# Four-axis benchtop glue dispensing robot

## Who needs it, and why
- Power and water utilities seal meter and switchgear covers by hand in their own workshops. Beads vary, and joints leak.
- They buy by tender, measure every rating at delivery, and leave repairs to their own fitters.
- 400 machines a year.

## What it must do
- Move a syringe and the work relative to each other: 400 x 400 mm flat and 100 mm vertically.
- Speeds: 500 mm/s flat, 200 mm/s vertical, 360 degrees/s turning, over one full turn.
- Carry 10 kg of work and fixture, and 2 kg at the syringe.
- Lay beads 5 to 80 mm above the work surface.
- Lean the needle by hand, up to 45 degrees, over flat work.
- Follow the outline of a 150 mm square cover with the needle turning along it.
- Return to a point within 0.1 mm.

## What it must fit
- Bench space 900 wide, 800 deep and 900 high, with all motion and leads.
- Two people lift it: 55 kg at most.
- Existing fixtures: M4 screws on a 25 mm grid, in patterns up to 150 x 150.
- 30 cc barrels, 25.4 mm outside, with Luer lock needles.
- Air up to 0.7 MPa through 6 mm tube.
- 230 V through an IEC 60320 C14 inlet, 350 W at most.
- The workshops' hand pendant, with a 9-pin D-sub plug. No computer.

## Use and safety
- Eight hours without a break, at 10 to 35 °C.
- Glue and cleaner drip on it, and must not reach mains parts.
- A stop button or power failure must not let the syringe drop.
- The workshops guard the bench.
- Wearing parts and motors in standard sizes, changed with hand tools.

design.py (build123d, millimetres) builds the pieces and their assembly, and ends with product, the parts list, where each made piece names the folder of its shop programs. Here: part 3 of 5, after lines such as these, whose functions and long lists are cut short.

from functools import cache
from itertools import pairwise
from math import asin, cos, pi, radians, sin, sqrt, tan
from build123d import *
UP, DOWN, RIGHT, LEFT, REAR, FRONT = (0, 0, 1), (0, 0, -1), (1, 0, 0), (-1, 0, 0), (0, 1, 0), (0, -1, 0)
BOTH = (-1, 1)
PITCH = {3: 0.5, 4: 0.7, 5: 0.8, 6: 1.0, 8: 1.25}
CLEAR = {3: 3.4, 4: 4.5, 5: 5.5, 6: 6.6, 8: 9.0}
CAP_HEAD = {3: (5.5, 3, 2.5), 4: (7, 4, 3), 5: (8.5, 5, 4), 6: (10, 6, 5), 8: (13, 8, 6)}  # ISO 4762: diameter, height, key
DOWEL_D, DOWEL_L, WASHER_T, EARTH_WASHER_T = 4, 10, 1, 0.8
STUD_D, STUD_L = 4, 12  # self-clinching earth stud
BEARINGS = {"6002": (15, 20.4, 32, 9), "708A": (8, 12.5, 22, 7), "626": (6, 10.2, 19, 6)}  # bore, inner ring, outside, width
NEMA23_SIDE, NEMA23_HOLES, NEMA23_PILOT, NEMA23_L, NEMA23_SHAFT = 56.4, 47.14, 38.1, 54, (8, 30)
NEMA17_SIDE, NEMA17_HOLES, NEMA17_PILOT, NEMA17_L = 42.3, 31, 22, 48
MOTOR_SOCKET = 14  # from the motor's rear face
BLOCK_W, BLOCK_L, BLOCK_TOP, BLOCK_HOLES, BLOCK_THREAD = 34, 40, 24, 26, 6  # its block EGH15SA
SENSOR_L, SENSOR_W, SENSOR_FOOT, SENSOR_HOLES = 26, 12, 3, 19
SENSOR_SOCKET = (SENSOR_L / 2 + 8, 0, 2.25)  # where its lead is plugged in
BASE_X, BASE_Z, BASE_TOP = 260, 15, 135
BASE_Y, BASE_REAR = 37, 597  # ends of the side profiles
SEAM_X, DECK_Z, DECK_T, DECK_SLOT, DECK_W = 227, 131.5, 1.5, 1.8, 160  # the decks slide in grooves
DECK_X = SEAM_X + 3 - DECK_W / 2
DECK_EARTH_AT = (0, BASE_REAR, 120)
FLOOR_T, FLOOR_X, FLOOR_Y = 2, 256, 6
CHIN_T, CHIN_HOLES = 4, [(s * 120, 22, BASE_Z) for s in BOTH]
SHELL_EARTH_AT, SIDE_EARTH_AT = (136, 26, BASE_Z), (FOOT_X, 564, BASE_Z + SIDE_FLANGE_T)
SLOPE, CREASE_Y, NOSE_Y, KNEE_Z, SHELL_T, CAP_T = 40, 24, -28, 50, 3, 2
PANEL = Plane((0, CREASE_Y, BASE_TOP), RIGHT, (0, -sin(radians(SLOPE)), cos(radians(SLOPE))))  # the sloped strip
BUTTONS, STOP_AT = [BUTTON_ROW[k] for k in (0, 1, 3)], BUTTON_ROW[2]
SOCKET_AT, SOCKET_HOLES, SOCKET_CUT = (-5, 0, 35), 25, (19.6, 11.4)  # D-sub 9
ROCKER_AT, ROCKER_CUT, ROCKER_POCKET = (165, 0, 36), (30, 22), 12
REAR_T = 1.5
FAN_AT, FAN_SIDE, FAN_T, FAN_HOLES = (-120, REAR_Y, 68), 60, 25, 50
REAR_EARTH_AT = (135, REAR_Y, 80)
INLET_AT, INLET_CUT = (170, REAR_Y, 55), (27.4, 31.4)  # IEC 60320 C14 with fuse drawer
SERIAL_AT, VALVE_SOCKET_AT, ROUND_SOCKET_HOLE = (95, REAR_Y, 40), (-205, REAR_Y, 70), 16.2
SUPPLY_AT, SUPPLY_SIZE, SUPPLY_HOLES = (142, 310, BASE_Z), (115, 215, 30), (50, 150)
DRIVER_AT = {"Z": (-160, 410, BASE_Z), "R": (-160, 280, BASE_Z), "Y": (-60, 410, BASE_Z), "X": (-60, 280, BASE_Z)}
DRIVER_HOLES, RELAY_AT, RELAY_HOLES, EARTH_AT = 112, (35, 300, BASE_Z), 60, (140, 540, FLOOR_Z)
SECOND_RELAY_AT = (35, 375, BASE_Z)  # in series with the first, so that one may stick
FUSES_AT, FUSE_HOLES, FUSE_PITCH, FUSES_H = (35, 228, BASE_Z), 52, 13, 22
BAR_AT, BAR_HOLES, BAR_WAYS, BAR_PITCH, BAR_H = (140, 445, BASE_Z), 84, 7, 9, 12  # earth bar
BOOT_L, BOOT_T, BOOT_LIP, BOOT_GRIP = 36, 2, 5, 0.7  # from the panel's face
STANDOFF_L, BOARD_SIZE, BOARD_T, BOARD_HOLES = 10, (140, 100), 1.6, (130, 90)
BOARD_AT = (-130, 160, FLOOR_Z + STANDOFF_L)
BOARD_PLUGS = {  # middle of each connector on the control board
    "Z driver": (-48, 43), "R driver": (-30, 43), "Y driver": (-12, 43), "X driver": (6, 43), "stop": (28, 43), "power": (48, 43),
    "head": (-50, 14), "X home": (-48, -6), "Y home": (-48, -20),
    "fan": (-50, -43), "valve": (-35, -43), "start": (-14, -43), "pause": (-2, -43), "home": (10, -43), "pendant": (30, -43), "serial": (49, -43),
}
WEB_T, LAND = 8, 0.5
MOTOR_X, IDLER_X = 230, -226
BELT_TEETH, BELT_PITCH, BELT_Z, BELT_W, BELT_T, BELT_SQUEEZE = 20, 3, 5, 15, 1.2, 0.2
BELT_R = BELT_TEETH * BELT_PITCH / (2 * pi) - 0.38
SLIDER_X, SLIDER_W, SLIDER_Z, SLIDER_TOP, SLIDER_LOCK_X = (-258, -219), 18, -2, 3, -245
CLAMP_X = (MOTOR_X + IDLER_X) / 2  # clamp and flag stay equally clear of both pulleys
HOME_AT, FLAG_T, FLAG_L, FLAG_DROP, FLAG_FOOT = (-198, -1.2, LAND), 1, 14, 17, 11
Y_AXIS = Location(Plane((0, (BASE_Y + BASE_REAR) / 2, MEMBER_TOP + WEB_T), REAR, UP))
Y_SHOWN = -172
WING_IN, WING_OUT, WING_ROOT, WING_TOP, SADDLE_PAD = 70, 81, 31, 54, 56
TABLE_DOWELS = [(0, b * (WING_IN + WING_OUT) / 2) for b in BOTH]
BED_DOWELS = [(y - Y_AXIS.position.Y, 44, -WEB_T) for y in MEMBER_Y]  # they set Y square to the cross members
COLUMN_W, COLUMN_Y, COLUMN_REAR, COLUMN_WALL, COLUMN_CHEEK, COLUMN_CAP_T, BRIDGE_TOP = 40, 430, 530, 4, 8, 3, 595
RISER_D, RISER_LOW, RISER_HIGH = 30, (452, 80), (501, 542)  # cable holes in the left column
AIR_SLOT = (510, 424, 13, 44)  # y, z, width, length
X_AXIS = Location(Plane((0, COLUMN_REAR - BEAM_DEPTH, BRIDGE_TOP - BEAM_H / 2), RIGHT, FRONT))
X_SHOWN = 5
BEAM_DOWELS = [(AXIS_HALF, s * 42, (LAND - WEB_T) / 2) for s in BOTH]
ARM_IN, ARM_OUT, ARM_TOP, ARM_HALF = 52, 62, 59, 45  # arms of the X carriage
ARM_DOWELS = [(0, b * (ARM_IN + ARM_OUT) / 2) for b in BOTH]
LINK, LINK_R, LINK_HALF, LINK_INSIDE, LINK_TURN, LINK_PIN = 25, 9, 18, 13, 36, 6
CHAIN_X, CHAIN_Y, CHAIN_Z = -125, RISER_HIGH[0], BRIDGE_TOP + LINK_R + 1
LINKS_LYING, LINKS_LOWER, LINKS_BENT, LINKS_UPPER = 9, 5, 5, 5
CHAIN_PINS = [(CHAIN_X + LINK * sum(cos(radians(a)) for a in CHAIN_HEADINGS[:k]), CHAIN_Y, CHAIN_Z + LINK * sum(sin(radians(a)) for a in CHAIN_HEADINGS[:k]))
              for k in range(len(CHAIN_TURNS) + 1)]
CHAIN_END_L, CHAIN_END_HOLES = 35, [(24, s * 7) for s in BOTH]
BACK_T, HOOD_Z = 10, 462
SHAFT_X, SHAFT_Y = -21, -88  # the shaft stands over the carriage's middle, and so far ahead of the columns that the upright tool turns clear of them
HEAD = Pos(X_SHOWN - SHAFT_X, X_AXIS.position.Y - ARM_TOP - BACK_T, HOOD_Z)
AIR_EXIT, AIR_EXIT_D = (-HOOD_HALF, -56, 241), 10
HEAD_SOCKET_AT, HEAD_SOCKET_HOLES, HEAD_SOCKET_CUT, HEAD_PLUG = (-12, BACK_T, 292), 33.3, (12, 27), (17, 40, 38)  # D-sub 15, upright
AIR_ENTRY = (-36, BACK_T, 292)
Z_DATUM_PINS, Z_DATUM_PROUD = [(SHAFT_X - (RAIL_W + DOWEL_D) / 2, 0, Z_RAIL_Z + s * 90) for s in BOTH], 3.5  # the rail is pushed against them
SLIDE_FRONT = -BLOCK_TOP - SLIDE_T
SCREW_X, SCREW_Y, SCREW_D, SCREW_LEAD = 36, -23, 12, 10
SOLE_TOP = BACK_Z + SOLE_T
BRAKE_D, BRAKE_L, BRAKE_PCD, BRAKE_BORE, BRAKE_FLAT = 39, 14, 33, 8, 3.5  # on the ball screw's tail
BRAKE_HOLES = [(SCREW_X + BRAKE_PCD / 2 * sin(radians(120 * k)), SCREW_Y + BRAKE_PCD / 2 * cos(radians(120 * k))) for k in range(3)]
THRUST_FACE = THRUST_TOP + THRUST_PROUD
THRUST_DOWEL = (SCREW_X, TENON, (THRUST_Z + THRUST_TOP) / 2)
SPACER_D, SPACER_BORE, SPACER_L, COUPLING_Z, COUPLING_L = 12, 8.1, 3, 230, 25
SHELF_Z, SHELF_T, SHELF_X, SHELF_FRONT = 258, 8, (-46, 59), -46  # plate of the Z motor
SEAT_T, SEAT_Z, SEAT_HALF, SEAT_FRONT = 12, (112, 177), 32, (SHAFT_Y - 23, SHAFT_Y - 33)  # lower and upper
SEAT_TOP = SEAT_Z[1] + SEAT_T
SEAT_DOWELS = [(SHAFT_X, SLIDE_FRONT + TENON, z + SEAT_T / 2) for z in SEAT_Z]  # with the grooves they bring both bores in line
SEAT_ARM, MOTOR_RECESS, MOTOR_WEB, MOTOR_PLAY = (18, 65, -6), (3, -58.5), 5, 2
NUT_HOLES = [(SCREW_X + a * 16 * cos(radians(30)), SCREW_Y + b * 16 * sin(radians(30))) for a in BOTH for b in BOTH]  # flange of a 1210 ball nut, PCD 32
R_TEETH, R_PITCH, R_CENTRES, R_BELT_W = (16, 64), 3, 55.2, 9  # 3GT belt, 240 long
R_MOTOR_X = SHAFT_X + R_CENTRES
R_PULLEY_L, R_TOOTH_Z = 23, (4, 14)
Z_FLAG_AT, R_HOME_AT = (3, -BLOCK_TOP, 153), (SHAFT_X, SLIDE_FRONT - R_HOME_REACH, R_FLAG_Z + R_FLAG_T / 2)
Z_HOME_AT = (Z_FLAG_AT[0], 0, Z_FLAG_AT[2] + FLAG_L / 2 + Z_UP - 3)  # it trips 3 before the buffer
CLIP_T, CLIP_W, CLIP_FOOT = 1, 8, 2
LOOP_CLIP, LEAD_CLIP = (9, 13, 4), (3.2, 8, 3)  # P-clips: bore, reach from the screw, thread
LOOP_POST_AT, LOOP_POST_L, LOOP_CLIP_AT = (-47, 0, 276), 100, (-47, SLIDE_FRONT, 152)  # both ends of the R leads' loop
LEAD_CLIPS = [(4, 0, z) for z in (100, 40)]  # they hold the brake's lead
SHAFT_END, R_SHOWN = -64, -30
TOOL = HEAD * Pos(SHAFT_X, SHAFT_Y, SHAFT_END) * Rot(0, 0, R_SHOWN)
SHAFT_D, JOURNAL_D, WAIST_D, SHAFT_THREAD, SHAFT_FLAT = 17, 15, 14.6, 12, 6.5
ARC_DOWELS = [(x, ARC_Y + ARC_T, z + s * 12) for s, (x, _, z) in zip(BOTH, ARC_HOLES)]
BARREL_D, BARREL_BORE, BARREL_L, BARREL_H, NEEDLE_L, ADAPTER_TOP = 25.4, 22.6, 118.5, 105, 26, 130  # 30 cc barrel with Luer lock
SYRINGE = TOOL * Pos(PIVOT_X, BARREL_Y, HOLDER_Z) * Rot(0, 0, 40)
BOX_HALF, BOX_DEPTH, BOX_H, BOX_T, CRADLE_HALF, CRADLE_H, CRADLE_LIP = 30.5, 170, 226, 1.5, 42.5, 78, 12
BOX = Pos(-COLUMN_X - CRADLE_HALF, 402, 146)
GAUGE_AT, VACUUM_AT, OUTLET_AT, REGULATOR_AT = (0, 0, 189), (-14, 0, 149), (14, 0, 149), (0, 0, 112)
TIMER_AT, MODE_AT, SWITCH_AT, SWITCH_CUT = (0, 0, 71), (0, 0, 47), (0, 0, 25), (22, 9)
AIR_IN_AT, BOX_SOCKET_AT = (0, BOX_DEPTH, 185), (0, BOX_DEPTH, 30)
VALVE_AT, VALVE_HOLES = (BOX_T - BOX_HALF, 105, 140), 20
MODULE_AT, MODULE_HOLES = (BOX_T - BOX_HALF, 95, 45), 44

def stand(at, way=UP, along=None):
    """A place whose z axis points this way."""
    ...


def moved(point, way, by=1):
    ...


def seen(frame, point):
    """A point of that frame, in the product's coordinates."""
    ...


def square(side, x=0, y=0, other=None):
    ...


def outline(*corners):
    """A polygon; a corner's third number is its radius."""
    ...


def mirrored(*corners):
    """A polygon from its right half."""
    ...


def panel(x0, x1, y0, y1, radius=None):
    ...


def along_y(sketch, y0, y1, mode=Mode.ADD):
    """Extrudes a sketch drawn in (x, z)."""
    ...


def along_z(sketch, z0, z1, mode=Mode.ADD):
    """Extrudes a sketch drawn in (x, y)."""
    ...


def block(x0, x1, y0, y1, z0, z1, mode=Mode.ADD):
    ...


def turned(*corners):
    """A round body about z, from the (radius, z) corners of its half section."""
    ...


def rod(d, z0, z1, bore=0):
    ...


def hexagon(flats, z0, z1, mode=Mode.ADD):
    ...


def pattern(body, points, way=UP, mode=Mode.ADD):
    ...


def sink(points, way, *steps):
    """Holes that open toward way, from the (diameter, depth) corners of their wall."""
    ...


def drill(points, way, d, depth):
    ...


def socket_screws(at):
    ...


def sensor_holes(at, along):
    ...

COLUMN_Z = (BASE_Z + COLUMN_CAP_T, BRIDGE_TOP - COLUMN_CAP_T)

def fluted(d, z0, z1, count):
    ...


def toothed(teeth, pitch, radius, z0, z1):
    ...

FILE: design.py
def belt_wheel(flange):
    toothed(BELT_TEETH, BELT_PITCH, BELT_R, BELT_Z - 0.5, BELT_Z + BELT_W + 0.5)
    add(rod(23, BELT_Z - 0.5 - flange, BELT_Z - 0.5))
    add(rod(23, BELT_Z + BELT_W + 0.5, BELT_Z + BELT_W + 0.5 + flange))


PULLEY_SET, SMALL_SET, LARGE_SET = (8.5, 0, -1.2), (8.5, 0, 19), (14.5, 0, 18.5)  # heads of the pulleys' set screws
IDLER_TOP = 20.6


def drive_pulley():
    with BuildPart() as pulley:
        belt_wheel(1)
        add(rod(18, -5, BELT_Z - 1.5))
        drill([(0, 0, -5)], DOWN, 8, 30)
        drill([moved(PULLEY_SET, RIGHT)], RIGHT, 4, 7)
    return pulley.part


def idler_pulley():
    with BuildPart() as pulley:
        belt_wheel(0.8)
        add(rod(7.06, 0, IDLER_TOP), mode=Mode.SUBTRACT)
        for z0, z1 in ((0, BELT_Z + 4.1), (BELT_Z + BELT_W - 4.1, BLOCK_TOP)):  # seats of its two ball bearings
            add(rod(11.06, z0, z1), mode=Mode.SUBTRACT)
    return pulley.part


def idler_hub():
    with BuildPart() as hub:
        add(rod(7, SLIDER_TOP, IDLER_TOP, 5.1))
        for z in (BELT_Z, BELT_Z + BELT_W - 4):
            add(rod(11, z, z + 4, 6))
    return hub.part


def r_pulley_radius(teeth):
    return teeth * R_PITCH / (2 * pi) - 0.38


def r_pulley(teeth, bore, set_at, m):
    """The small one has flanges. The large one has none, so that the belt slides on; its boss stands on the bearing's inner ring."""
    radius, (low, high) = r_pulley_radius(teeth), R_TOOTH_Z
    with BuildPart() as pulley:
        toothed(teeth, R_PITCH, radius, low, high)
        add(rod(2 * set_at[0] + 1, high, R_PULLEY_L))
        if bore == JOURNAL_D:
            add(rod(19, 0, low))
        else:
            for z in (low - 1, high):
                add(rod(2 * radius + 5, z, z + 1))
        drill([(0, 0, R_PULLEY_L)], UP, bore, R_PULLEY_L)
        drill([moved(set_at, RIGHT)], RIGHT, m, set_at[0] - bore / 2 + 2.5)
    return pulley.part


def belt(x0, r0, x1, r1, thickness, z, width):
    # a closed toothed belt on two wheels, without its teeth
    lean = asin((r0 - r1) / (x1 - x0))
    with BuildSketch() as loop:
        for more, mode in ((thickness, Mode.ADD), (0, Mode.SUBTRACT)):
            a, b, c, d = [(x + (r + more) * sin(lean), s * (r + more) * cos(lean)) for x, r, s in ((x0, r0, -1), (x1, r1, -1), (x1, r1, 1), (x0, r0, 1))]
            with BuildLine():
                Line(a, b)
                ThreePointArc(b, (x1 + r1 + more, 0), c)
                Line(c, d)
                ThreePointArc(d, (x0 - r0 - more, 0), a)
            make_face(mode=mode)
    with BuildPart() as band:
        along_z(loop.sketch, z, z + width)
    return band.part


SCREW_SHOULDER, SCREW_TOP = THRUST_FACE - 2 * BEARINGS["708A"][3], COUPLING_Z + 11
SCREW_THREAD = (THRUST_FACE + SPACER_L - 2, COUPLING_Z - 0.5)
NUT_FLANGE, NUT_L, LOCKNUT_H = 10, 40, 6.5


def ball_screw():
    r, heel, waist = SCREW_D / 2, SOLE_TOP + 1, SOLE_TOP + BRAKE_L + 2  # its lower journal floats in the tail bearing, and its flat in the brake's hub
    with BuildPart() as screw:
        add(turned((0, SOLE_TOP - 7.5), (2.5, SOLE_TOP - 7.5), (3, SOLE_TOP - 7), (3, heel), (BRAKE_BORE / 2 - 0.5, heel), (BRAKE_BORE / 2, heel + 0.5),
                   (BRAKE_BORE / 2, waist), (4.5, waist), (r, waist + 1.5), (r, SCREW_SHOULDER), (4, SCREW_SHOULDER),
                   (4, SCREW_THREAD[1] - 0.5), (3.5, SCREW_THREAD[1]), (3, SCREW_THREAD[1]), (3, SCREW_TOP - 0.5), (2.5, SCREW_TOP), (0, SCREW_TOP)))
        block(BRAKE_FLAT, r, -r, r, heel, waist - 1, Mode.SUBTRACT)
    return screw.part


BRAKE_HUB = (16, 2, BRAKE_L - 2)  # diameter, from, to


def brake():
    """Its springs clamp the disc on the hub, until the coil draws them off."""
    d, z0, z1 = BRAKE_HUB
    with BuildPart() as body:
        add(rod(BRAKE_D, 0, BRAKE_L, d - 4))
        add(rod(d + 0.1, z0 - 0.05, z1 + 0.05), mode=Mode.SUBTRACT)
        drill([(x - SCREW_X, y - SCREW_Y, BRAKE_L) for x, y in BRAKE_HOLES], UP, CLEAR[3], BRAKE_L)
    return body.part


def brake_hub():
    with BuildPart() as hub:
        add(rod(*BRAKE_HUB, BRAKE_BORE + 0.02))
        block(BRAKE_FLAT + 0.01, BRAKE_BORE / 2 + 1, -BRAKE_BORE / 2, BRAKE_BORE / 2, *BRAKE_HUB[1:])
    return hub.part


def ball_nut():
    with BuildPart() as body:
        add(rod(40, -NUT_FLANGE, 0))
        block(-20, 20, -15, 15, -NUT_FLANGE, 0, Mode.INTERSECT)
        add(rod(24, -NUT_L, 0))
        drill([(0, 0, 0)], UP, SCREW_D + 0.06, NUT_L)
        drill([(x - SCREW_X, y - SCREW_Y, 0) for x, y in NUT_HOLES], UP, 4.5, NUT_FLANGE)
    return body.part


def coupling():
    with BuildPart() as body:
        add(turned((3, 0), (9.5, 0), (9.5, COUPLING_L), (2.5, COUPLING_L), (2.5, 11.5), (3, 11.5)))
        for z in (9, 12.2, 15.4):
            add(rod(19, z, z + 0.6, 11), mode=Mode.SUBTRACT)
        for z0, z1 in ((0, 9), (16, COUPLING_L)):
            block(0, 10, -0.4, 0.4, z0, z1, Mode.SUBTRACT)
            sink([(6, -9.5, (z0 + z1) / 2)], FRONT, (4.6, 0), (4.6, 4), (2, 4), (2, 5.5))
    return body.part


def home_sensor():
    with BuildPart() as sensor:
        along_z(panel(-SENSOR_L / 2, SENSOR_L / 2, -SENSOR_W / 2, SENSOR_W / 2, 2), 0, SENSOR_FOOT)
        block(-3.5, 3.5, -SENSOR_W / 2, SENSOR_W / 2, 0, 13)
        block(-3.5, 3.5, -2.5, 2.5, 5, 13, Mode.SUBTRACT)
        block(SENSOR_L / 2, SENSOR_SOCKET[0], -4, 4, 0, 2 * SENSOR_SOCKET[2])
        drill(sensor_holes((0, 0, SENSOR_FOOT), RIGHT), UP, 3.2, SENSOR_FOOT)
    return sensor.part


# ================================================================ bought: cable chain
LINK_JOINT = 15.5  # where the inner and the outer cheeks meet


def cheeks(pin, to, outer):
    """A pair of cheeks from a pin's middle to x = to: the outer ones have the eyes, the inner ones the pins."""
    with BuildSketch() as cheek:
        add(panel(*sorted((pin, to)), -LINK_R, LINK_R))
        with Locations((pin, 0)):
            Circle(LINK_R)
            if outer:
                Circle(LINK_PIN / 2 + 0.05, mode=Mode.SUBTRACT)
    for s in BOTH:
        along_y(cheek.sketch, *sorted((s * (LINK_JOINT + 0.1), s * LINK_HALF) if outer else (s * LINK_INSIDE, s * (LINK_JOINT - 0.1))))
        if not outer:
            pattern(rod(LINK_PIN, 0, LINK_HALF - LINK_INSIDE), [(pin, s * LINK_INSIDE, 0)], (0, s, 0))


def chain_link():
    with BuildPart() as link:
        cheeks(0, LINK - LINK_R - 0.5, True)
        cheeks(LINK, LINK_R + 0.5, False)
        for s in BOTH:
            block(LINK_R + 0.5, LINK - LINK_R - 0.5, s * LINK_INSIDE, s * LINK_HALF, -LINK_R, LINK_R)
            block(LINK_R + 0.5, LINK + 1, -LINK_INSIDE, LINK_INSIDE, s * (LINK_R - 2), s * (LINK_R - 0.2))
    return link.part


def chain_end(way):
    """The end bracket behind the first pin (way = -1) or beyond the last (way = 1)."""
    half = LINK_HALF if way > 0 else LINK_JOINT - 0.1
    with BuildPart() as end:
        cheeks(0, way * CHAIN_END_L, way > 0)
        block(way * 14, way * CHAIN_END_L, -half, half, way * (LINK_R - 2), way * (LINK_R + 1))
        drill([(way * x, y, way * (LINK_R + 1)) for x, y in CHAIN_END_HOLES], (0, 0, way), CLEAR[4], 3)
    return end.part


# ================================================================ bought: syringe and air fittings (z = 0 on the holder's rest)
LUER_TIP = BARREL_H - BARREL_L
PISTON_Z = 46


def barrel():
    r, bore = BARREL_D / 2, BARREL_BORE / 2
    with BuildSketch() as ears:
        SlotOverall(42, 27)
        Circle(bore, mode=Mode.SUBTRACT)
    with BuildPart() as body:
        add(turned((1, LUER_TIP), (2, LUER_TIP), (2.3, -3), (4, -3), (4, -9), (5, -9), (5, -3), (8, 0), (r, 4), (r, BARREL_H), (bore, BARREL_H),
                   (bore, 5), (1, 1)))
        along_z(ears.sketch, BARREL_H - 2, BARREL_H)
    return body.part


def glue():
    return turned((0, 1), (1, 1), (BARREL_BORE / 2, 5), (BARREL_BORE / 2, PISTON_Z - 10), (0, PISTON_Z - 14))


def piston():
    r = BARREL_BORE / 2
    return turned((0, PISTON_Z - 14), (r, PISTON_Z - 10), (r, PISTON_Z), (r - 1, PISTON_Z), (r - 1, PISTON_Z - 9), (0, PISTON_Z - 12.5))


def needle():
    return turned((0.55, -NEEDLE_L), (0.8, -NEEDLE_L), (0.8, -17), (1.8, -16), (3, -12), (3, -5), (2.24, -5), (2, LUER_TIP), (0.55, LUER_TIP - 1))


def adapter():
    """Twists on over the barrel's ears."""
    with BuildSketch() as head:
        SlotOverall(52, 30)
    with BuildPart() as cap:
        along_z(head.sketch, BARREL_H - 9, BARREL_H + 3)
        add(rod(43, BARREL_H - 2.1, BARREL_H), mode=Mode.SUBTRACT)
        block(-15, 15, -15, 15, BARREL_H - 9, BARREL_H - 2, Mode.SUBTRACT)
        add(turned((0, BARREL_H + 3), (15, BARREL_H + 3), (4.5, BARREL_H + 11), (4, BARREL_H + 15), (2.2, BARREL_H + 15), (2.2, ADAPTER_TOP), (0, ADAPTER_TOP)))
        along_y(mirrored((24, BARREL_H + 3), (4, BARREL_H + 12)), -2, 2)
        r = BARREL_BORE / 2 - 0.1
        add(turned((0, BARREL_H), (r, BARREL_H), (r, BARREL_H - 8), (r - 1.5, BARREL_H - 8), (r - 1.5, BARREL_H - 10.6), (r, BARREL_H - 10.6),
                   (r, BARREL_H - 12), (r - 1, BARREL_H - 13), (0, BARREL_H - 13)))
        drill([(0, 0, ADAPTER_TOP)], UP, 2.5, ADAPTER_TOP - BARREL_H + 13)
    return cap.part


def o_ring(bore, cord):
    with BuildPart() as ring:
        Torus((bore + cord) / 2, cord / 2)
    return ring.part


def union():
    return turned((3, -17), (6.5, -17), (6.5, -4), (5.2, -3), (5.2, 3), (6.5, 4), (6.5, 17), (3, 17))


def collet():
    return turned((3, 0), (4.5, 0), (4.5, 1), (6.5, 1), (6.5, 3.5), (3, 3.5))


def grommet(bore, hole, wall):
    r, lip = hole / 2, hole / 2 + 1.5
    return turned((bore / 2, 1), (lip, 1), (lip, 0), (r, 0), (r, -wall), (lip, -wall), (lip, -wall - 1), (bore / 2, -wall - 1))

def edging(shape, cut, wall):
    """The grommet of a slot or window in a wall from z = 0 up."""
    def grown(by):
        return shape(*[v + s * by for v, s in zip(cut, (-1, 1, -1, 1, 1))])

    with BuildPart() as rim:
        along_z(grown(0), 0, wall)
        for z in (-1, wall):
            along_z(grown(1.5), z, z + 1)
        along_z(grown(-1.2), -1, wall + 1, Mode.SUBTRACT)
    return rim.part


def bulkhead():
    with BuildPart() as fitting:
        hexagon(17, 0, 8)
        add(rod(14, -15, 0))
        drill([(0, 0, 8)], UP, 6, 23)
    return fitting.part


# ================================================================ bought: electrics (panel parts: the panel's face at z = 0, the body below)
BUTTON_DEPTH, STOP_DEPTH, ROCKER_DEPTH, INLET_DEPTH, SOCKET_DEPTH, PLUG_L = 30, 38, 24, 24, 12, 30


def push_button():
    return turned((0, 1.6), (8, 1.6), (8, 0.8), (8.8, 0.8), (8.8, 2), (11, 2), (12.5, 0.6), (12.5, 0), (11, 0), (11, -16), (8, -16),
                  (8, -BUTTON_DEPTH), (0, -BUTTON_DEPTH))


def stop_body():
    return turned((0, 3), (12.5, 3), (13, 2), (13, 0), (11, 0), (11, -16), (10, -16), (10, -STOP_DEPTH), (0, -STOP_DEPTH))


def stop_head():
    return turned((0, 3), (12, 3), (12.5, 8), (16, 10, 1), (16, 16.5, 3), (10, 18), (0, 18))


def snap_body(cut, bezel, depth, wall):
    """A bezel on the panel, a body through it, and a barb behind it on each side."""
    w, h = cut[0] / 2 - 0.1, cut[1] / 2 - 0.1
    along_z(panel(-bezel[0] / 2, bezel[0] / 2, -bezel[1] / 2, bezel[1] / 2, 1), 0, 2)
    along_z(panel(-w, w, -h, h, 2.5), -depth, 0)
    along_y(mirrored((w, -wall - 6), (w + 0.6, -wall - 0.05)), -h / 3, h / 3)


def rocker_frame():
    with BuildPart() as frame:
        snap_body(ROCKER_CUT, (35, 25), ROCKER_DEPTH, SHELL_T)
        block(-11.5, 11.5, -8, 8, -2, 2, Mode.SUBTRACT)
    return frame.part


def rocker_paddle():
    with BuildPart() as paddle:
        along_y(outline((-11.5, -2), (11.5, -2), (11.5, 6), (0, 3), (-11.5, 2.5)), -8, 8)
    return paddle.part


def small_rocker():
    with BuildPart() as switch:
        snap_body(SWITCH_CUT, (25, 11), 16, BOX_T)
        along_y(outline((-9, 2), (9, 2), (9, 5), (0, 3), (-9, 2.5)), -3.5, 3.5)
    return switch.part


def boot(cut, start, drop):
    """Its lip is stretched over the back of a mains part. It sheds what drips from above; the leads leave through its end."""
    w, h = cut[0] / 2 - 0.1, cut[1] / 2 - 0.1
    with BuildPart() as cover:
        along_z(panel(-w - BOOT_T, w + BOOT_T, -h - BOOT_T, h + BOOT_T, 2.5 + BOOT_T), -BOOT_L, -start)
        along_z(panel(-w, w, -h, h, 2.5), BOOT_T - BOOT_L, -start - BOOT_LIP, Mode.SUBTRACT)
        along_z(panel(BOOT_GRIP - w, w - BOOT_GRIP, BOOT_GRIP - h, h - BOOT_GRIP, 2.5 - BOOT_GRIP), -start - BOOT_LIP, -start, Mode.SUBTRACT)
        along_z(panel(-11, 11, -drop - 4, 4 - drop, 3), -BOOT_L, BOOT_T - BOOT_L, Mode.SUBTRACT)
    return cover.part


def mains_inlet():
    with BuildPart() as inlet:
        snap_body(INLET_CUT, (31, 35), INLET_DEPTH, REAR_T)
        along_z(mirrored((12, -3), (12, 8), (7, 13)), -14, 2, Mode.SUBTRACT)
        for x, y in ((-7, 3), (7, 3), (0, 7)):
            block(x - 1, x + 1, y - 2, y + 2, -14, -2)
        block(-10, 10, -13, -6, 2, 2.6)
    return inlet.part


def d_shape(grow, holes=SOCKET_HOLES):
    half = (holes - SOCKET_HOLES) / 2 + grow
    return mirrored((7.2 + half, -4 - grow, 2), (8.6 + half, 4 + grow, 2))


def socket_shell():
    """D-sub 9; z = 0 behind the panel."""
    with BuildPart() as shell:
        along_z(panel(-15.4, 15.4, -6.3, 6.3, 1), -3.5, 0)
        along_z(d_shape(0.6), -SOCKET_DEPTH, 6)
        along_z(d_shape(0), 0, 6, Mode.SUBTRACT)
        drill(socket_screws((0, 0, 0)), UP, 3, 3.5)
    return shell.part


def socket_insert():
    with BuildPart() as insert:
        along_z(d_shape(0), 0, 6.2)
        drill([(2.77 * (k - 2), 1.4, 6.2) for k in range(5)] + [(2.77 * (k - 1.5), -1.4, 6.2) for k in range(4)], UP, 1.1, 4)
    return insert.part


def jack_screw():
    with BuildPart() as screw:
        hexagon(4.8, 0, 3.2)  # low, so that a plug seats through the 3 mm front wall
        add(rod(3, -6, 0))
        drill([(0, 0, 3.2)], UP, 2.4, 2.8)
    return screw.part


def head_socket():
    """D-sub 15; its flange lies on the back plate."""
    half = HEAD_SOCKET_HOLES / 2
    with BuildPart() as body:
        along_z(panel(-half - 3, half + 3, -6.3, 6.3, 1), 0, 1)
        along_z(d_shape(0, HEAD_SOCKET_HOLES), -SOCKET_DEPTH, 7)
        drill([(s * half, 0, 1) for s in BOTH], UP, 3.1, 1)
    return body.part


def head_plug():
    # its leads leave at the side; its two locking screws aren't drawn
    thick, wide, long = HEAD_PLUG
    with BuildPart() as body:
        along_z(panel(-wide / 2, wide / 2, -thick / 2, thick / 2, 2), 4.2, long)
        along_z(d_shape(0.6, HEAD_SOCKET_HOLES), 1.5, 4.2)
        along_z(d_shape(0, HEAD_SOCKET_HOLES), 1.5, 7, Mode.SUBTRACT)
    return body.part


def round_socket():
    # GX16 socket and its plug, as one piece
    return turned((0, -12), (8, -12), (8, 0), (9.5, 0), (9.5, 10), (7.5, 10), (7.5, 22), (4, PLUG_L), (0, PLUG_L))


def fan():
    half = FAN_SIDE / 2
    with BuildPart() as body:
        along_z(panel(-half, half, -half, half, 4), -FAN_T, 0)
        add(rod(57, -FAN_T, 0, 26), mode=Mode.SUBTRACT)
        for turn in (45, 135):
            with Locations(Location((0, 0, -23.5), turn)):
                Box(58, 3, 3)
        with Locations((0, 0, -11)), PolarLocations(19.5, 7):
            Box(15, 16, 1, rotation=(45, 0, 0))
        drill([(x, y, 0) for x, y in square(FAN_HOLES)], UP, 4.3, FAN_T)
    return body.part


SUPPLY_POSTS = {name: (SUPPLY_AT[0] + x, SUPPLY_AT[1] - SUPPLY_SIZE[1] / 2 + 7, BASE_Z + 18)
                for name, x in (("mains", 38), ("earth", 19), ("motors", -29))}


def power_supply():
    w, l, h = SUPPLY_SIZE
    with BuildPart() as supply:
        block(-w / 2, w / 2, -l / 2, l / 2, 0, h)
        block(2 - w / 2, w / 2 - 2, -l / 2, 14 - l / 2, 18, h, Mode.SUBTRACT)
        for k in range(10):
            block(9.5 * k - 43.25, 9.5 * k - 42.25, -l / 2, 14 - l / 2, 18, 24)
        for d in (20, 32, 44, 56):
            pattern(rod(d, -2, 0, d - 6), [(0, 55, h)], mode=Mode.SUBTRACT)
        drill([(x, y, 0) for x, y in square(SUPPLY_HOLES[0], other=SUPPLY_HOLES[1])], DOWN, 4, 5.5)
    return supply.part


DRIVER_PLUGS = {"signal": (44, -30, 20), "power": (44, 2, 20), "motor": (44, 26, 20)}


def driver():
    with BuildPart() as body:
        block(-37.75, 37.75, -59, 59, 0, 3)
        block(-37.75, 37.75, -50, 50, 0, 34)
        for k in range(5):
            block(-37.75, -25, 18 * k - 41, 18 * k - 31, 3, 34, Mode.SUBTRACT)
        with BuildSketch(), Locations(*[(0, s * (DRIVER_HOLES / 2 + 5)) for s in BOTH]):
            SlotCenterToCenter(10, CLEAR[4], rotation=90)
        extrude(amount=3, mode=Mode.SUBTRACT)
    return body.part


def driver_plugs():
    with BuildPart() as plugs:
        block(37.75, 40, -44, 38, 8, 18)
        for (x, y, z), half in zip(DRIVER_PLUGS.values(), (14, 6, 12)):
            block(40, x + 6, y - half, y + half, 8, z)
    return plugs.part


RELAY_H = 30


def relay():
    with BuildPart() as body:
        along_z(panel(-14, 14, -35, 35, 4), 0, 2)
        block(-16, 16, -24, 24, 0, RELAY_H)
        drill([(0, s * RELAY_HOLES / 2, 2) for s in BOTH], UP, CLEAR[4], 2)
    return body.part


def fuse_block():
    with BuildPart() as body:
        along_z(panel(-FUSE_HOLES / 2 - 6, FUSE_HOLES / 2 + 6, -10, 10, 4), 0, 2)
        block(-20, 20, -22, 22, 0, FUSES_H)
        for k in (-1, 0, 1):
            block(FUSE_PITCH * k - 2.5, FUSE_PITCH * k + 2.5, -9.5, 9.5, FUSES_H, FUSES_H + 6)
        drill([(s * FUSE_HOLES / 2, 0, 2) for s in BOTH], UP, CLEAR[4], 2)
    return body.part


BAR_POSTS = [(BAR_PITCH * (k - (BAR_WAYS - 1) / 2), 0, BAR_H) for k in range(BAR_WAYS)]


def earth_bar():
    with BuildPart() as bar:
        along_z(panel(-BAR_HOLES / 2 - 6, BAR_HOLES / 2 + 6, -5, 5, 2), 0, 2)
        block(-BAR_WAYS * BAR_PITCH / 2 - 2, BAR_WAYS * BAR_PITCH / 2 + 2, -5, 5, 0, BAR_H)
        drill(BAR_POSTS, UP, 3.2, 1)
        drill([(s * BAR_HOLES / 2, 0, 2) for s in BOTH], UP, CLEAR[4], 2)
    return bar.part


def gauge():
    return turned((0, 3), (22.5, 3), (22.5, 7), (24, 7), (25, 6), (25, 0), (20, 0), (20, -24), (4.5, -24), (4.5, -34), (0, -34))


def ticks(count, radius, z, length):
    with Locations((0, 0, z)), PolarLocations(radius, count, -45, 270, endpoint=True):
        Box(length, 0.6, 0.6, mode=Mode.SUBTRACT)


def gauge_dial():
    with BuildPart() as dial:
        add(rod(45, 3, 4))
        ticks(21, 19, 4, 4)
        drill([(0, 0, 4)], UP, 2, 1)
    return dial.part


def gauge_hand():
    with BuildPart() as hand:
        add(rod(4, 4, 5.5))
        add(rod(2, 3, 4))
        along_z(mirrored((1, -7), (0.3, 17)).rotate(Axis.Z, -140), 4.8, 5.4)
    return hand.part


def regulator():
    with BuildPart() as body:
        along_z(panel(-20, 20, -20, 20, 4), -46.5, -BOX_T)
        add(rod(28, -BOX_T, 8))
        fluted(26, 8, 26, 12)
    return body.part


def vacuum_valve():
    with BuildPart() as body:
        block(-9, 9, -9, 9, -37, -BOX_T)
        add(rod(10, -BOX_T, 5))
        add(rod(6, 5, 13))
    return body.part


def potentiometer():
    return turned((0, -12), (8.5, -12), (8.5, -BOX_T), (3.5, -BOX_T), (3.5, 5), (3, 5), (3, 13), (0, 13))


def knob(d, skirt=None):
    with BuildPart() as body:
        fluted(d, 1, 15, 10)
        if skirt:
            add(rod(skirt, 1, 2.5))
            ticks(11, skirt / 2 - 3, 2.5, 3.5)
        sink([(0, 0, 1)], DOWN, (15.5, 0), (15.5, 2.5), (10.5, 2.5), (10.5, 4.5), (5.98, 4.5), (5.98, 12))  # it grips by the shaft's knurl, which is drawn smooth
    return body.part


def solenoid_valve():
    with BuildPart() as body:
        block(0, 22, -32.5, 5, -15, 15)
        along_y(panel(1, 21, -13, 13, 3), 5, 35)
        drill([(0, 0, s * VALVE_HOLES / 2) for s in BOTH], LEFT, 3, 8)
    return body.part


def timer_module():
    with BuildPart() as body:
        block(0, 8, -27, 27, -18, 18)
        block(8, 20, -20, 20, -14, 14)
        drill([(0, s * MODULE_HOLES / 2, 0) for s in BOTH], LEFT, 3, 8)
    return body.part


# ================================================================ places
AXES = (Y_AXIS, X_AXIS)
CARRIAGES = (Y_AXIS * Pos(Y_SHOWN, 0, 0), X_AXIS * Pos(X_SHOWN, 0, 0))
CLAMPS = [carriage * Pos(CLAMP_X, 0, 0) for carriage in CARRIAGES]
HERE, ABOUT = Location(), Rot(0, 0, 180)
Z_SCREW_AXIS, R_AXIS, R_MOTOR_AXIS = HEAD * Pos(SCREW_X, SCREW_Y, 0), HEAD * Pos(SHAFT_X, SHAFT_Y, 0), HEAD * Pos(R_MOTOR_X, SHAFT_Y, 0)
R_STACK = TOOL * Pos(0, 0, -SHAFT_END)
R_MOTOR = R_MOTOR_AXIS * Pos(0, 0, SEAT_TOP - MOTOR_WEB)
Z_MOTOR = Z_SCREW_AXIS * stand((0, 0, SHELF_Z + SHELF_T), DOWN, RIGHT)
UNION = stand((-83, 60, 562), (0.75, -0.2, -0.63))  # the tube's loop leaves slack for both ends of R at any tilt with Z down
HEAD_SOCKET = HEAD * stand(HEAD_SOCKET_AT, REAR, UP)
ROCKER_PLACE, INLET_PLACE = stand(ROCKER_AT, FRONT, RIGHT), stand(INLET_AT, REAR, LEFT)
LOOP_CLIPS = [HEAD * stand(p, FRONT, RIGHT) for p in (moved(LOOP_POST_AT, FRONT, LOOP_POST_L), LOOP_CLIP_AT)]
SOCKETS = [stand(moved(SOCKET_AT, REAR, SHELL_T), FRONT, RIGHT), stand(moved(SERIAL_AT, FRONT, REAR_T), REAR, LEFT)]
ROUND_SOCKETS = [stand(VALVE_SOCKET_AT, REAR), BOX * stand(BOX_SOCKET_AT, REAR)]
BULKHEADS = [BOX * stand(OUTLET_AT, FRONT, RIGHT), BOX * stand(AIR_IN_AT, REAR, RIGHT)]
HOMES = [axis * Pos(HOME_AT) for axis in AXES] + [HEAD * stand(Z_HOME_AT, FRONT, UP), HEAD * stand(R_HOME_AT, FRONT, LEFT)]
EARTHS = [(stand(EARTH_AT), FLOOR_T), (stand(REAR_EARTH_AT, FRONT), REAR_T), (stand(SHELL_EARTH_AT), CHIN_T),
          *[(Pos(s * DECK_X, 0, 0) * stand(DECK_EARTH_AT, FRONT), DECK_T) for s in BOTH]]  # each stud and the wall that it stands in
CAP_PLACES = [Pos(0, 0, BASE_Z), Pos(0, 0, COLUMN_Z[1]), Pos(0, 0, COLUMN_Z[0]) * Rot(0, 180, 0), Pos(0, 0, BRIDGE_TOP) * Rot(0, 180, 0)]


def at(frames, points, way=UP, lift=0):
    """Places on these points of each frame, lifted along way."""
    return [frame * stand(moved(p, way, lift), way) for frame in (frames if isinstance(frames, (list, tuple)) else [frames]) for p in points]


def plan(points, z):
    return [(x, y, z) for x, y in points]


def both_sides(points, way=RIGHT, lift=0, frame=HERE):
    """Places on the right side, then their mirror images."""
    return [place for s in (1, -1) for place in at(frame, [(s * x, y, z) for x, y, z in points], (s * way[0], *way[1:]), lift)]


def on_box(point):
    return BOX * stand(point, FRONT, RIGHT)


def behind(place, by):
    return place * Pos(0, 0, -by) * Rot(180, 0, 0)


def halfway(frame, points, way=UP):
    """Places of dowels that stand half in these holes."""
    return at(frame, points, way, -DOWEL_L / 2)


DOWELS = {  # by the copy that they are pressed into
    "Saddle-1": halfway(CARRIAGES[0], plan(TABLE_DOWELS, WING_TOP)), "X carriage-1": halfway(CARRIAGES[1], plan(ARM_DOWELS, ARM_TOP)),
    **{f"Cross member-{k + 1}": halfway(Y_AXIS, [point]) for k, point in enumerate(BED_DOWELS)},
    "Beam-1": both_sides(BEAM_DOWELS, RIGHT, -DOWEL_L / 2, X_AXIS), "Back plate-1": at(HEAD, Z_DATUM_PINS, FRONT, Z_DATUM_PROUD - DOWEL_L),
    "Thrust block-1": halfway(HEAD, [THRUST_DOWEL], REAR), "Lower seat-1": halfway(HEAD, SEAT_DOWELS[:1], REAR),
    "Upper seat-1": halfway(HEAD, SEAT_DOWELS[1:], REAR), "Arc plate-1": halfway(TOOL, ARC_DOWELS, FRONT),
}
DOWEL_HOSTS = [host for host, places in DOWELS.items() for _ in places]


# ================================================================ cables
def run(body, d, *corners, frame=HERE):
    """Points along a cable that is laid through these corners, with bends of 3.4 diameters."""
    corners = [seen(frame, c) for c in corners]
    ways = [(b - a).normalized() for a, b in pairwise(corners)]
    points = [(corners[0], ways[0])]
    for corner, before, after in zip(corners[1:], ways, ways[1:]):
        leg = 3.4 * d * tan(radians(before.get_angle(after)) / 2)
        points += [(corner - before * leg, before), (corner + after * leg, after)]
    points.append((corners[-1], ways[-1]))
    kept = [p for p, q in pairwise(points) if (q[0] - p[0]).dot(p[1]) > 1 or p is points[0]] + points[-1:]
    return [[body, list(p), list(way)] for p, way in kept]


def over(point, z):
    return (point[0], point[1], z)


def plug(name):
    return (BOARD_AT[0] + BOARD_PLUGS[name][0], BOARD_AT[1] + BOARD_PLUGS[name][1], BOARD_AT[2] + BOARD_T + 8)


def driver_plug(axis, name):
    return tuple(moved(DRIVER_AT[axis], DRIVER_PLUGS[name]))


def lead(d, finish, *corners, frame=HERE, body="frame"):
    return {"d": d, "finish": finish, "through": run(body, d, *corners, frame=frame)}


def hop(d, finish, start, end, z):
    """A lead between two plugs that both take it from above."""
    return lead(d, finish, start, over(start, z), over(end, z), end)


def from_front(d, finish, name, x, z, *corners):
    """A lead from the front shell, under the front cross member, to the control board."""
    return lead(d, finish, *corners, (x, 120, 40), (x, 120, z), over(plug(name), z), plug(name))


def button_tail(point, depth):
    start = moved(point, PANEL.z_dir, -depth)
    knee = moved(point, PANEL.z_dir, -(46 - point.Y) / sin(radians(SLOPE)))
    return start, knee, over(tuple(knee), 40)


def link_body(k):
    return "frame" if k < LINKS_LYING else f"chain link {k + 1}"


def through_chain(side):
    return [[link_body(k), list((Vector(a) + Vector(b)) / 2 + Vector(0, side, 0)), list((Vector(b) - Vector(a)).normalized())]
            for k, (a, b) in enumerate(pairwise(CHAIN_PINS)) if k in (0, LINKS_LYING - 1) or k >= LINKS_LYING]


RISER_X = -285


def to_head(d, side, lower, x, y_up, *end):
    """Up the left column, through the beam and the chain, and up behind the back plate at x, y_up; side: its place across the chain."""
    y, pin = CHAIN_Y + side, seen(HEAD.inverse(), CHAIN_PINS[-1])
    bunched, rise = CHAIN_Y + 0.7 * side, -245
    return (run("frame", d, *lower, (RISER_X, y, RISER_HIGH[1]), (rise, bunched, RISER_HIGH[1]), (rise + CHAIN_Z - RISER_HIGH[1], bunched, CHAIN_Z),
                (CHAIN_X - 30, y, CHAIN_Z), (CHAIN_X - 10, y, CHAIN_Z)) + through_chain(side)
            + run("head", d, (pin.X - 20, pin.Y + side, pin.Z), (x, pin.Y + side, pin.Z), (x, y_up, pin.Z), *end, frame=HEAD))


def to_head_plug(k, start):
    """The k-th of the three leads that end in the head's plug."""
    side, x, y = 5.3 * k - 9.5, HEAD_SOCKET_AT[0] + 5.3 * (1 - k), BACK_T + HEAD_PLUG[2] - 12
    return {"d": 5, "finish": BLACK, "through": to_head(5, side, up_column(start, LEVEL, side), x, y, (x, y, HEAD_SOCKET_AT[2] - HEAD_PLUG[1] / 2))}


def up_column(start, z, side):
    y = RISER_LOW[0] + 0.75 * side
    return start, over(start, z), (-215, y, z), (RISER_X, y, z), (RISER_X, y, 200), (RISER_X, CHAIN_Y + side, 340)


def to_beam(start, side, *end):
    y, z = RISER_LOW[0] + side, RISER_LOW[1] + 7
    return start, over(start, z), (-215, y, z), (RISER_X + 6, y, z), (RISER_X + 6, y, 200), (RISER_X + 6, CHAIN_Y + side, 340), (RISER_X + 6, CHAIN_Y + side, RISER_HIGH[1] - 7), *end


def from_socket(z, y):
    """A lead's first two corners, from the back of the head's socket."""
    return (HEAD_SOCKET_AT[0], BACK_T - SOCKET_DEPTH, z), (HEAD_SOCKET_AT[0], y, z)


LOOP_X, LOOP_RISE, LOOP_Z = LOOP_POST_AT[0] - LOOP_CLIP[1], LOOP_CLIP[0] / 2 + CLIP_T, 99
LOOP_Y = (-LOOP_POST_L - LOOP_RISE, SLIDE_FRONT - LOOP_RISE)


def to_quill(d, x, z, *end):
    """From the socket to the post's clip, then in a loop that hangs beside the seats, clear of belt and flag, and up through the slide's clip."""
    far, near = LOOP_Y
    loop = (((x, far, LOOP_Z), DOWN), ((x, (far + near) / 2, LOOP_Z - (near - far) / 2), REAR), ((x, near, LOOP_Z), UP))
    return {"d": d, "finish": BLACK, "through": run("head", d, *from_socket(z, far), (x, far, z), (x, far, LOOP_POST_AT[2] - CLIP_W), frame=HEAD)
            + [["quill", list(seen(HEAD, point)), list(way)] for point, way in loop]
            + run("quill", d, (x, near, LOOP_CLIP_AT[2] - CLIP_W), *end, frame=HEAD)}


BLACK, GREY, RED, EARTH, CLEAR_TUBE = "black rubber", "grey plastic", "red plastic", "green plastic", "#c9d8e6 plastic"
LEVEL = RISER_LOW[1] - 4
Z_SOCKET = (SCREW_X - NEMA17_SIDE / 2 - 6, SCREW_Y, SHELF_Z + SHELF_T + NEMA17_L - MOTOR_SOCKET - 3)
R_SOCKET = (R_MOTOR_X - 8, SHAFT_Y + NEMA23_SIDE / 2 + 3.5, SEAT_TOP - MOTOR_WEB - NEMA23_L + MOTOR_SOCKET)
Z_HOME_SOCKET, R_HOME_SOCKET = [seen(HEAD.inverse() * place, SENSOR_SOCKET) for place in HOMES[2:]]
BRAKE_LEAD = (LEAD_CLIPS[0][0] + LEAD_CLIP[1], -LEAD_CLIP[0] / 2 - CLIP_T, SOLE_TOP + BRAKE_L / 2)
BRAKE_ENTRY = moved(over((SCREW_X, SCREW_Y), BRAKE_LEAD[2]), Vector(BRAKE_LEAD[0] - SCREW_X, BRAKE_LEAD[1] - SCREW_Y).normalized(), BRAKE_D / 2)
BELT_SOCKET = (NEMA23_SIDE / 2 + 6, MOTOR_SOCKET - NEMA23_L - WEB_T)
X_SOCKET, Y_SOCKET = seen(X_AXIS, (MOTOR_X - BELT_SOCKET[0], 0, BELT_SOCKET[1])), seen(Y_AXIS, (MOTOR_X, -BELT_SOCKET[0], BELT_SOCKET[1]))
HOME_LEAD = [moved(HOME_AT, SENSOR_SOCKET), moved(HOME_AT, SENSOR_SOCKET) + Vector(13, 0, 0)]
RELAY_POSTS = {name: (RELAY_AT[0] + x, RELAY_AT[1] + y, BASE_Z + RELAY_H)
               for name, x, y in (("in", 8, -16), ("out", -8, 16), ("coil", -8, -16), ("sense", 8, 16), ("feed", 0, 0))}
SECOND_POSTS = {name: (x, y + SECOND_RELAY_AT[1] - RELAY_AT[1], z) for name, (x, y, z) in RELAY_POSTS.items()}
FUSE_POSTS = {name: (FUSES_AT[0] + FUSE_PITCH * k, FUSES_AT[1] + y, BASE_Z + FUSES_H)
              for name, k, y in (("in", 1, -16), ("drives", 1, 16), ("stop", 0, 16), ("board", -1, 16))}
STUD_TOP = moved(EARTH_AT, UP, STUD_L)
TERMINALS = dict(zip(("left deck", "left side", "supply", "rear", "right deck", "right side", "front"), [tuple(moved(BAR_AT, p)) for p in BAR_POSTS]))
SIDE_LUGS = [(s * SIDE_EARTH_AT[0], SIDE_EARTH_AT[1], SIDE_EARTH_AT[2] + EARTH_WASHER_T + CAP_HEAD[4][1]) for s in BOTH]

# Supply rails
#   230 V, 2 A: fused inlet -> two-pole rocker -> power supply. Only 24 V leaves the base.
#   Earth: the inlet's lead alone on the floor stud; from the bar on that floor, one lead a terminal to power supply, rear panel, front shell, sides and decks.
#   24 V, 14.6 A: power supply -> fuse block beside it, 2.5 mm2. Its three fuses feed:
#     10 A, 1.5 mm2: first poles of both stop relays in series -> drivers X, Y, Z, R in a chain;
#     3 A, 0.75 mm2: control board ("power");
#     2 A, 0.33 mm2: stop button and relay coils, and the relays' second poles in series -> control board ("stop": sense input, feed of valve and brake);
#       their mirror contacts, also in series, go to the check input on the same plug.
#   5 V, 1 A and 3.3 V, 0.3 A: regulators on the control board, for the drivers' inputs and the processor.
# Each lead is a sheathed cable with all its cores, tied down at both ends of the chain; the cores aren't drawn
# The head's three leads end in one plug. They are laid into the opened chain, and drawn down the left column while its caps, the decks and the rear panel are off.
# Loads
#   X, Y and R motor, 2.8 A, and Z motor, 1.7 A: their drivers (4.2 A peak), 4 x 0.34 mm2 (AWG 22); Z and R through the chain and the head's plug.
#   Drivers: step, direction and enable from the plugs "X driver" to "R driver"; they are off until the processor runs.
#   Home switches, 24 V: plugs "X home" and "Y home"; Z and R on the plug "head", 6 x 0.25 mm2 through the chain and the head's plug.
#   Z brake, 24 V, 0.2 A: its output on the plug "head", in the same lead. It is drawn off only while the Z driver holds.
#   Start, pause and home buttons, pendant socket, serial socket and fan (24 V, 0.1 A): the plugs of their names.
#   Stop button: each of its two closed contacts feeds one relay's coil, so pressing it cuts all four drivers and the valve, and sets the brake.
#   Air controller, 24 V, 0.3 A: plug "valve" -> round socket -> its red switch. The trigger goes to the green switch, which passes it through the timer (dots)
#   or straight to the solenoid valve (beads, and purging from the pendant).
#   Air: inlet -> regulator -> gauge and valve -> outlet -> column, chain and hood -> union -> syringe; the vacuum valve feeds the valve's third port.
CABLES = [
    lead(6, BLACK, moved(INLET_AT, FRONT, INLET_DEPTH), (170, 545, 55), (222, 520, 40), (222, 180, 40), (172, 115, 31), (172, ROCKER_DEPTH, 31)),
    lead(6, BLACK, (159, ROCKER_DEPTH, 31), (159, 130, 31), (180, 160, 72), over(SUPPLY_POSTS["mains"], 72), SUPPLY_POSTS["mains"]),
    lead(3, EARTH, moved(moved(INLET_AT, FRONT, INLET_DEPTH), LEFT, 8), (162, 550, 55), over(EARTH_AT, 55), STUD_TOP),
    hop(3, EARTH, TERMINALS["supply"], SUPPLY_POSTS["earth"], 62),
    *[lead(3, EARTH, *way, over(TERMINALS[name], way[-1][2]), TERMINALS[name]) for name, *way in (
        ("rear", moved(REAR_EARTH_AT, FRONT, STUD_L), (135, 565, 80), (132, 535, 44), (140, 505, 44)),
        ("front", moved(SHELL_EARTH_AT, UP, STUD_L), over(SHELL_EARTH_AT, 42), (136, 120, 42), (208, 190, 42), (208, BAR_AT[1], 42)),
        ("left side", SIDE_LUGS[0], over(SIDE_LUGS[0], 46), (122, SIDE_EARTH_AT[1], 46)),
        ("right side", SIDE_LUGS[1], over(SIDE_LUGS[1], 44), (165, 520, 44)),
        *[(name, moved((s * DECK_X, *DECK_EARTH_AT[1:]), FRONT, STUD_L), (s * DECK_X, y, DECK_EARTH_AT[2]), (s * DECK_X, y, 47), (x, y - 25, 47))
          for name, s, x, y in (("left deck", -1, 113, 558), ("right deck", 1, 150, 528))])],
    hop(6, RED, SUPPLY_POSTS["motors"], FUSE_POSTS["in"], 68),
    hop(4, RED, FUSE_POSTS["board"], plug("power"), 56),
    hop(5, RED, FUSE_POSTS["drives"], RELAY_POSTS["in"], 68),
    hop(3, RED, FUSE_POSTS["stop"], RELAY_POSTS["feed"], 60),
    hop(5, RED, RELAY_POSTS["out"], SECOND_POSTS["in"], 74),
    hop(5, RED, RELAY_POSTS["sense"], SECOND_POSTS["coil"], 64),  # the second relay's coil, second pole and mirror contact
    hop(5, RED, SECOND_POSTS["out"], driver_plug("X", "power"), 66),
    *[hop(5, RED, driver_plug(a, "power"), driver_plug(b, "power"), 58) for a, b in ("XY", "YZ", "ZR")],
    hop(3, RED, RELAY_POSTS["sense"], plug("stop"), 62),
    *[hop(4, GREY, plug(f"{axis} driver"), driver_plug(axis, "signal"), z) for axis, z in (("X", 56), ("Y", 68), ("Z", 68), ("R", 56))],
    *[from_front(3, GREY, name, point.X, z, *button_tail(point, BUTTON_DEPTH)) for name, point, z in zip(("home", "pause", "start"), BUTTONS, (64, 78, 84))],
    lead(4, RED, *button_tail(STOP_AT, STOP_DEPTH), (STOP_AT.X, 112, 40), (STOP_AT.X - 14, 135, 80), over(RELAY_POSTS["coil"], 80), RELAY_POSTS["coil"]),
    from_front(4, GREY, "pendant", SOCKET_AT[0], 70, moved(SOCKET_AT, REAR, SHELL_T + SOCKET_DEPTH)),
    lead(4, GREY, moved(SERIAL_AT, FRONT, REAR_T + SOCKET_DEPTH), (95, 540, 40), (72, 470, 40), (72, 170, 40), (72, 170, 90),
         over(plug("serial"), 90), plug("serial")),
    *[lead(1.6, colour, (FAN_AT[0] - 12, BASE_REAR - FAN_T, FAN_AT[2] - 28), (-132, 550, 40), (-210, 520, 42), (-210, 150, 42), (-210, 150, 66),
           over(plug("fan"), 66), plug("fan"),
           frame=Pos(s, 0, s)) for colour, s in ((RED, -1), (BLACK, 1))],
    lead(4, GREY, moved(VALVE_SOCKET_AT, FRONT, 12), (-205, 560, 70), (-222, 525, 42), (-222, 140, 42), (-222, 140, 73), over(plug("valve"), 73),
         plug("valve")),
    lead(5, BLACK, moved(VALVE_SOCKET_AT, REAR, PLUG_L), (-205, 655, 70), (-290, 655, 95), seen(BOX, moved(BOX_SOCKET_AT, REAR, 83)),
         seen(BOX, moved(BOX_SOCKET_AT, REAR, PLUG_L))),
    lead(5, BLACK, Y_SOCKET, (56, Y_SOCKET.Y, Y_SOCKET.Z), (56, Y_SOCKET.Y, 35), (56, 445, 35), (56, 445, 72), over(driver_plug("Y", "motor"), 72),
         driver_plug("Y", "motor")),
    lead(3, BLACK, *[seen(Y_AXIS, p) for p in HOME_LEAD], over(tuple(seen(Y_AXIS, HOME_LEAD[1])), 96), over(plug("Y home"), 96), plug("Y home")),
    lead(5, BLACK, *to_beam(driver_plug("X", "motor"), 3, (100, CHAIN_Y + 3, RISER_HIGH[1] - 7), (150, X_SOCKET.Y, X_SOCKET.Z), X_SOCKET)),
    lead(3, BLACK, *to_beam(plug("X home"), -4, (-210, CHAIN_Y - 4, RISER_HIGH[1] - 7), seen(X_AXIS, (HOME_LEAD[1].X, HOME_AT[1], -30)),
                            *[seen(X_AXIS, p) for p in HOME_LEAD[::-1]])),
    *[to_head_plug(k, start) for k, start in enumerate((driver_plug("Z", "motor"), plug("head"), driver_plug("R", "motor")))],
    *[lead(d, BLACK, *corners, frame=HEAD, body="head") for d, *corners in (  # inside the hood
        (5, *from_socket(293, SCREW_Y), Z_SOCKET),
        (3, *from_socket(288, -15), (-2, -14, 275), (-2, -14, 250), over(tuple(Z_HOME_SOCKET), 215), Z_HOME_SOCKET),
        (3, *from_socket(283.5, -13), (2, -11, 283.5), (2, -11, 245), over(BRAKE_LEAD, 228), BRAKE_LEAD, BRAKE_ENTRY))],
    to_quill(5, LOOP_X + 1.6, 298.5, (LOOP_X + 1.6, LOOP_Y[1], SEAT_Z[1] - 4), (-25, -50, SEAT_Z[1] - 4), (0, *R_SOCKET[1:]), R_SOCKET),
    to_quill(3, LOOP_X - 2.6, 303, (LOOP_X - 2.6, LOOP_Y[1], 175), (LOOP_X - 2.6, R_HOME_SOCKET.Y, 194), (LOOP_X - 2.6, *list(R_HOME_SOCKET)[1:]), R_HOME_SOCKET),
    {"d": 6, "finish": CLEAR_TUBE, "through": [["frame", list(seen(BOX, moved(OUTLET_AT, FRONT, 11))), list(FRONT)],
                                               ["frame", [-328, 368, 272], [0.2, 0, -1]], ["frame", [-313, 385, 234], [0.45, 0.65, -0.6]],
                                               ["frame", [-305, 410, 231], [0, 0.88, 0.48]], ["frame", [-306, 435, 285], [0, 0.35, 1]]]
     + to_head(6, 9, ((-306, 465, 335), (-306, AIR_SLOT[0], 370), (-306, AIR_SLOT[0], 405), (RISER_X, AIR_SLOT[0], 445)), AIR_ENTRY[0], 40,
               (AIR_ENTRY[0], 40, AIR_ENTRY[2]), (AIR_ENTRY[0], AIR_EXIT[1], AIR_ENTRY[2]), (AIR_ENTRY[0], *AIR_EXIT[1:]), moved(AIR_EXIT, LEFT, 5))
     + [["head", [-108, 290, 688], [-0.55, -0.78, -0.3]], ["head", [-131, 130, 619], [0.18, -0.93, -0.33]],
        *[["head", list(seen(UNION, (0, 0, z))), list(Plane(UNION).z_dir)] for z in (-21, 21)],
        ["head", [-13, 115, 511], [0.2, 0.9, -0.38]], ["holder", list(seen(SYRINGE, (7, -8, ADAPTER_TOP + 45))), [0, 0.4, -0.9]],
        ["holder", list(seen(SYRINGE, (0, 0, ADAPTER_TOP))), list(DOWN)]]},
    *[lead(4, "blue plastic", *corners, frame=BOX) for corners in (  # inside the air controller
        (moved(AIR_IN_AT, FRONT, 15), (0, 72, 185), (0, 72, 124), (0, 46.5, 124)),
        ((10, 46.5, 110), (10, 62, 110), (0, 62, 189), (0, 34, 189)),
        ((-10, 46.5, 102), (-18, 92, 102), (-18, 92, 125)),
        ((-18, 92, 155), (-18, 92, 174), (16, 84, 174), (16, 70, 149), (14, 15, 149)),
        ((-16, 37, 152), (-16, 72.5, 152)),
        ((-10, 46.5, 115), (-10, 63, 115), (-10, 63, 144), (-10, 37, 144)))],
    *[lead(2.5, RED, *corners, frame=BOX) for corners in (
        (moved(BOX_SOCKET_AT, FRONT, 12), (0, 130, 30), (4, 60, 25), (4, 16, 25)),
        ((-4, 16, 25), (-4, 40, 25), (-15, 55, 37), (-15, 75, 37)),
        ((-4, BOX_DEPTH - 12, 32), (-4, 142, 32), (-15, 130, 40), (-15, 115, 40)),
        ((4, BOX_DEPTH - 12, 33), (4, 140, 33), (8, 110, 47), (8, 16, 47)),
        ((-8, 16, 49), (-8, 36, 49), (4, 60, 80), (4, 122, 80), (-12, 122, 105), (-12, 122, 127)),
        *[((-15 + s, 75, 47), (-15 + s, 55, 47), (s, 35, 47), (s, 16, 47)) for s in (-2, 2)],
        *[((-15 + s, 75, 55), (-15 + s, 55, 55), (s, 30, 71), (s, 12, 71)) for s in (-2, 2)],
        *[((-15 + s, 108, 59), (-15 + s, 108, 85), (-18 + s, 128, 105), (-18 + s, 128, 127)) for s in (-2, 2)])],
]


# ================================================================ bill of materials
def made(folder, material, finish, **more):
    return {"folder": folder, "material": material, "finish": finish, **more}


def bought(name, material, finish, grams=None, threads=None, **more):
    return {"bought": name, "material": material, "finish": finish, **({"grams": grams} if grams else {}), **({"threads": threads} if threads else {}), **more}


def thread(d, start, end, male=False, pitch=None):
    return {"male": male, "d": d, "pitch": pitch or PITCH[d], "from": list(start), "to": list(end)}


def tapped(m, points, way, depth):
    return [thread(m, p, moved(p, way, -depth)) for p in points]


def barrel_thread(d, pitch, z0, z1):
    return [thread(d, (0, 0, z0), (0, 0, z1), True, pitch)]


def panel_nut(d, pitch, height):
    return bought(f"panel nut M{d}x{pitch}", "brass C360", "nickel", threads=[thread(d, (0, 0, 0), (0, 0, height), pitch=pitch)])


PROFILE, PLATE, STEEL, INOX = "aluminium 6063-T6", "aluminium 6061-T6", "steel DC01", "stainless steel 304"

SILVER, WHITE, SATIN_BLACK = "#cdd8e4 paint", "#d5e0ee paint", "black paint"
ALUMINIUM, ZINC, MOULDED, HARD = "aluminium", "zinc steel", "black plastic", "bearing steel 100Cr6"
GUIDE, MOTOR_57, MOTOR_42 = "linear guide EG15, rail EGR15U with EGH15SA blocks", "stepper motor NEMA 23, 57 x 54, shaft 8 x 30, 1.2 Nm, 2.8 A", "stepper motor NEMA 17, 42 x 48, 0.5 Nm, 1.7 A"
IDLER, BALL_SCREW, CHAIN = "idler pulley HTD 3M, 20 teeth, on two ball bearings", "ball screw 1210 with flange nut and machined ends", "cable chain 14 x 26, R40, pitch 25, with opening crossbars and tie-down ends"
THRUST, DRIVER = "angular-contact ball bearing 708A, 8 x 22 x 7", "stepper driver DM542, 20 to 50 V, 4.2 A peak"
STOP, ROCKER, SOCKET = "emergency stop button 22 mm, 2 NC, 5 A", "rocker switch KCD4, 2 poles, 250 V 16 A", "D-sub 9 socket"
BRAKE, HEAD_CONNECTOR = "spring-applied brake 39 x 14, 0.32 Nm, 24 V 5 W, with varistor", "D-sub 15 panel socket with its screw-locked plug, 5 A"
GAUGE, BULKHEAD, UNION_6 = "panel pressure gauge 0 to 1 MPa", "push-in bulkhead fitting, 6 mm outside, 4 mm inside, 1 MPa", "push-in union 6 mm, 1 MPa"
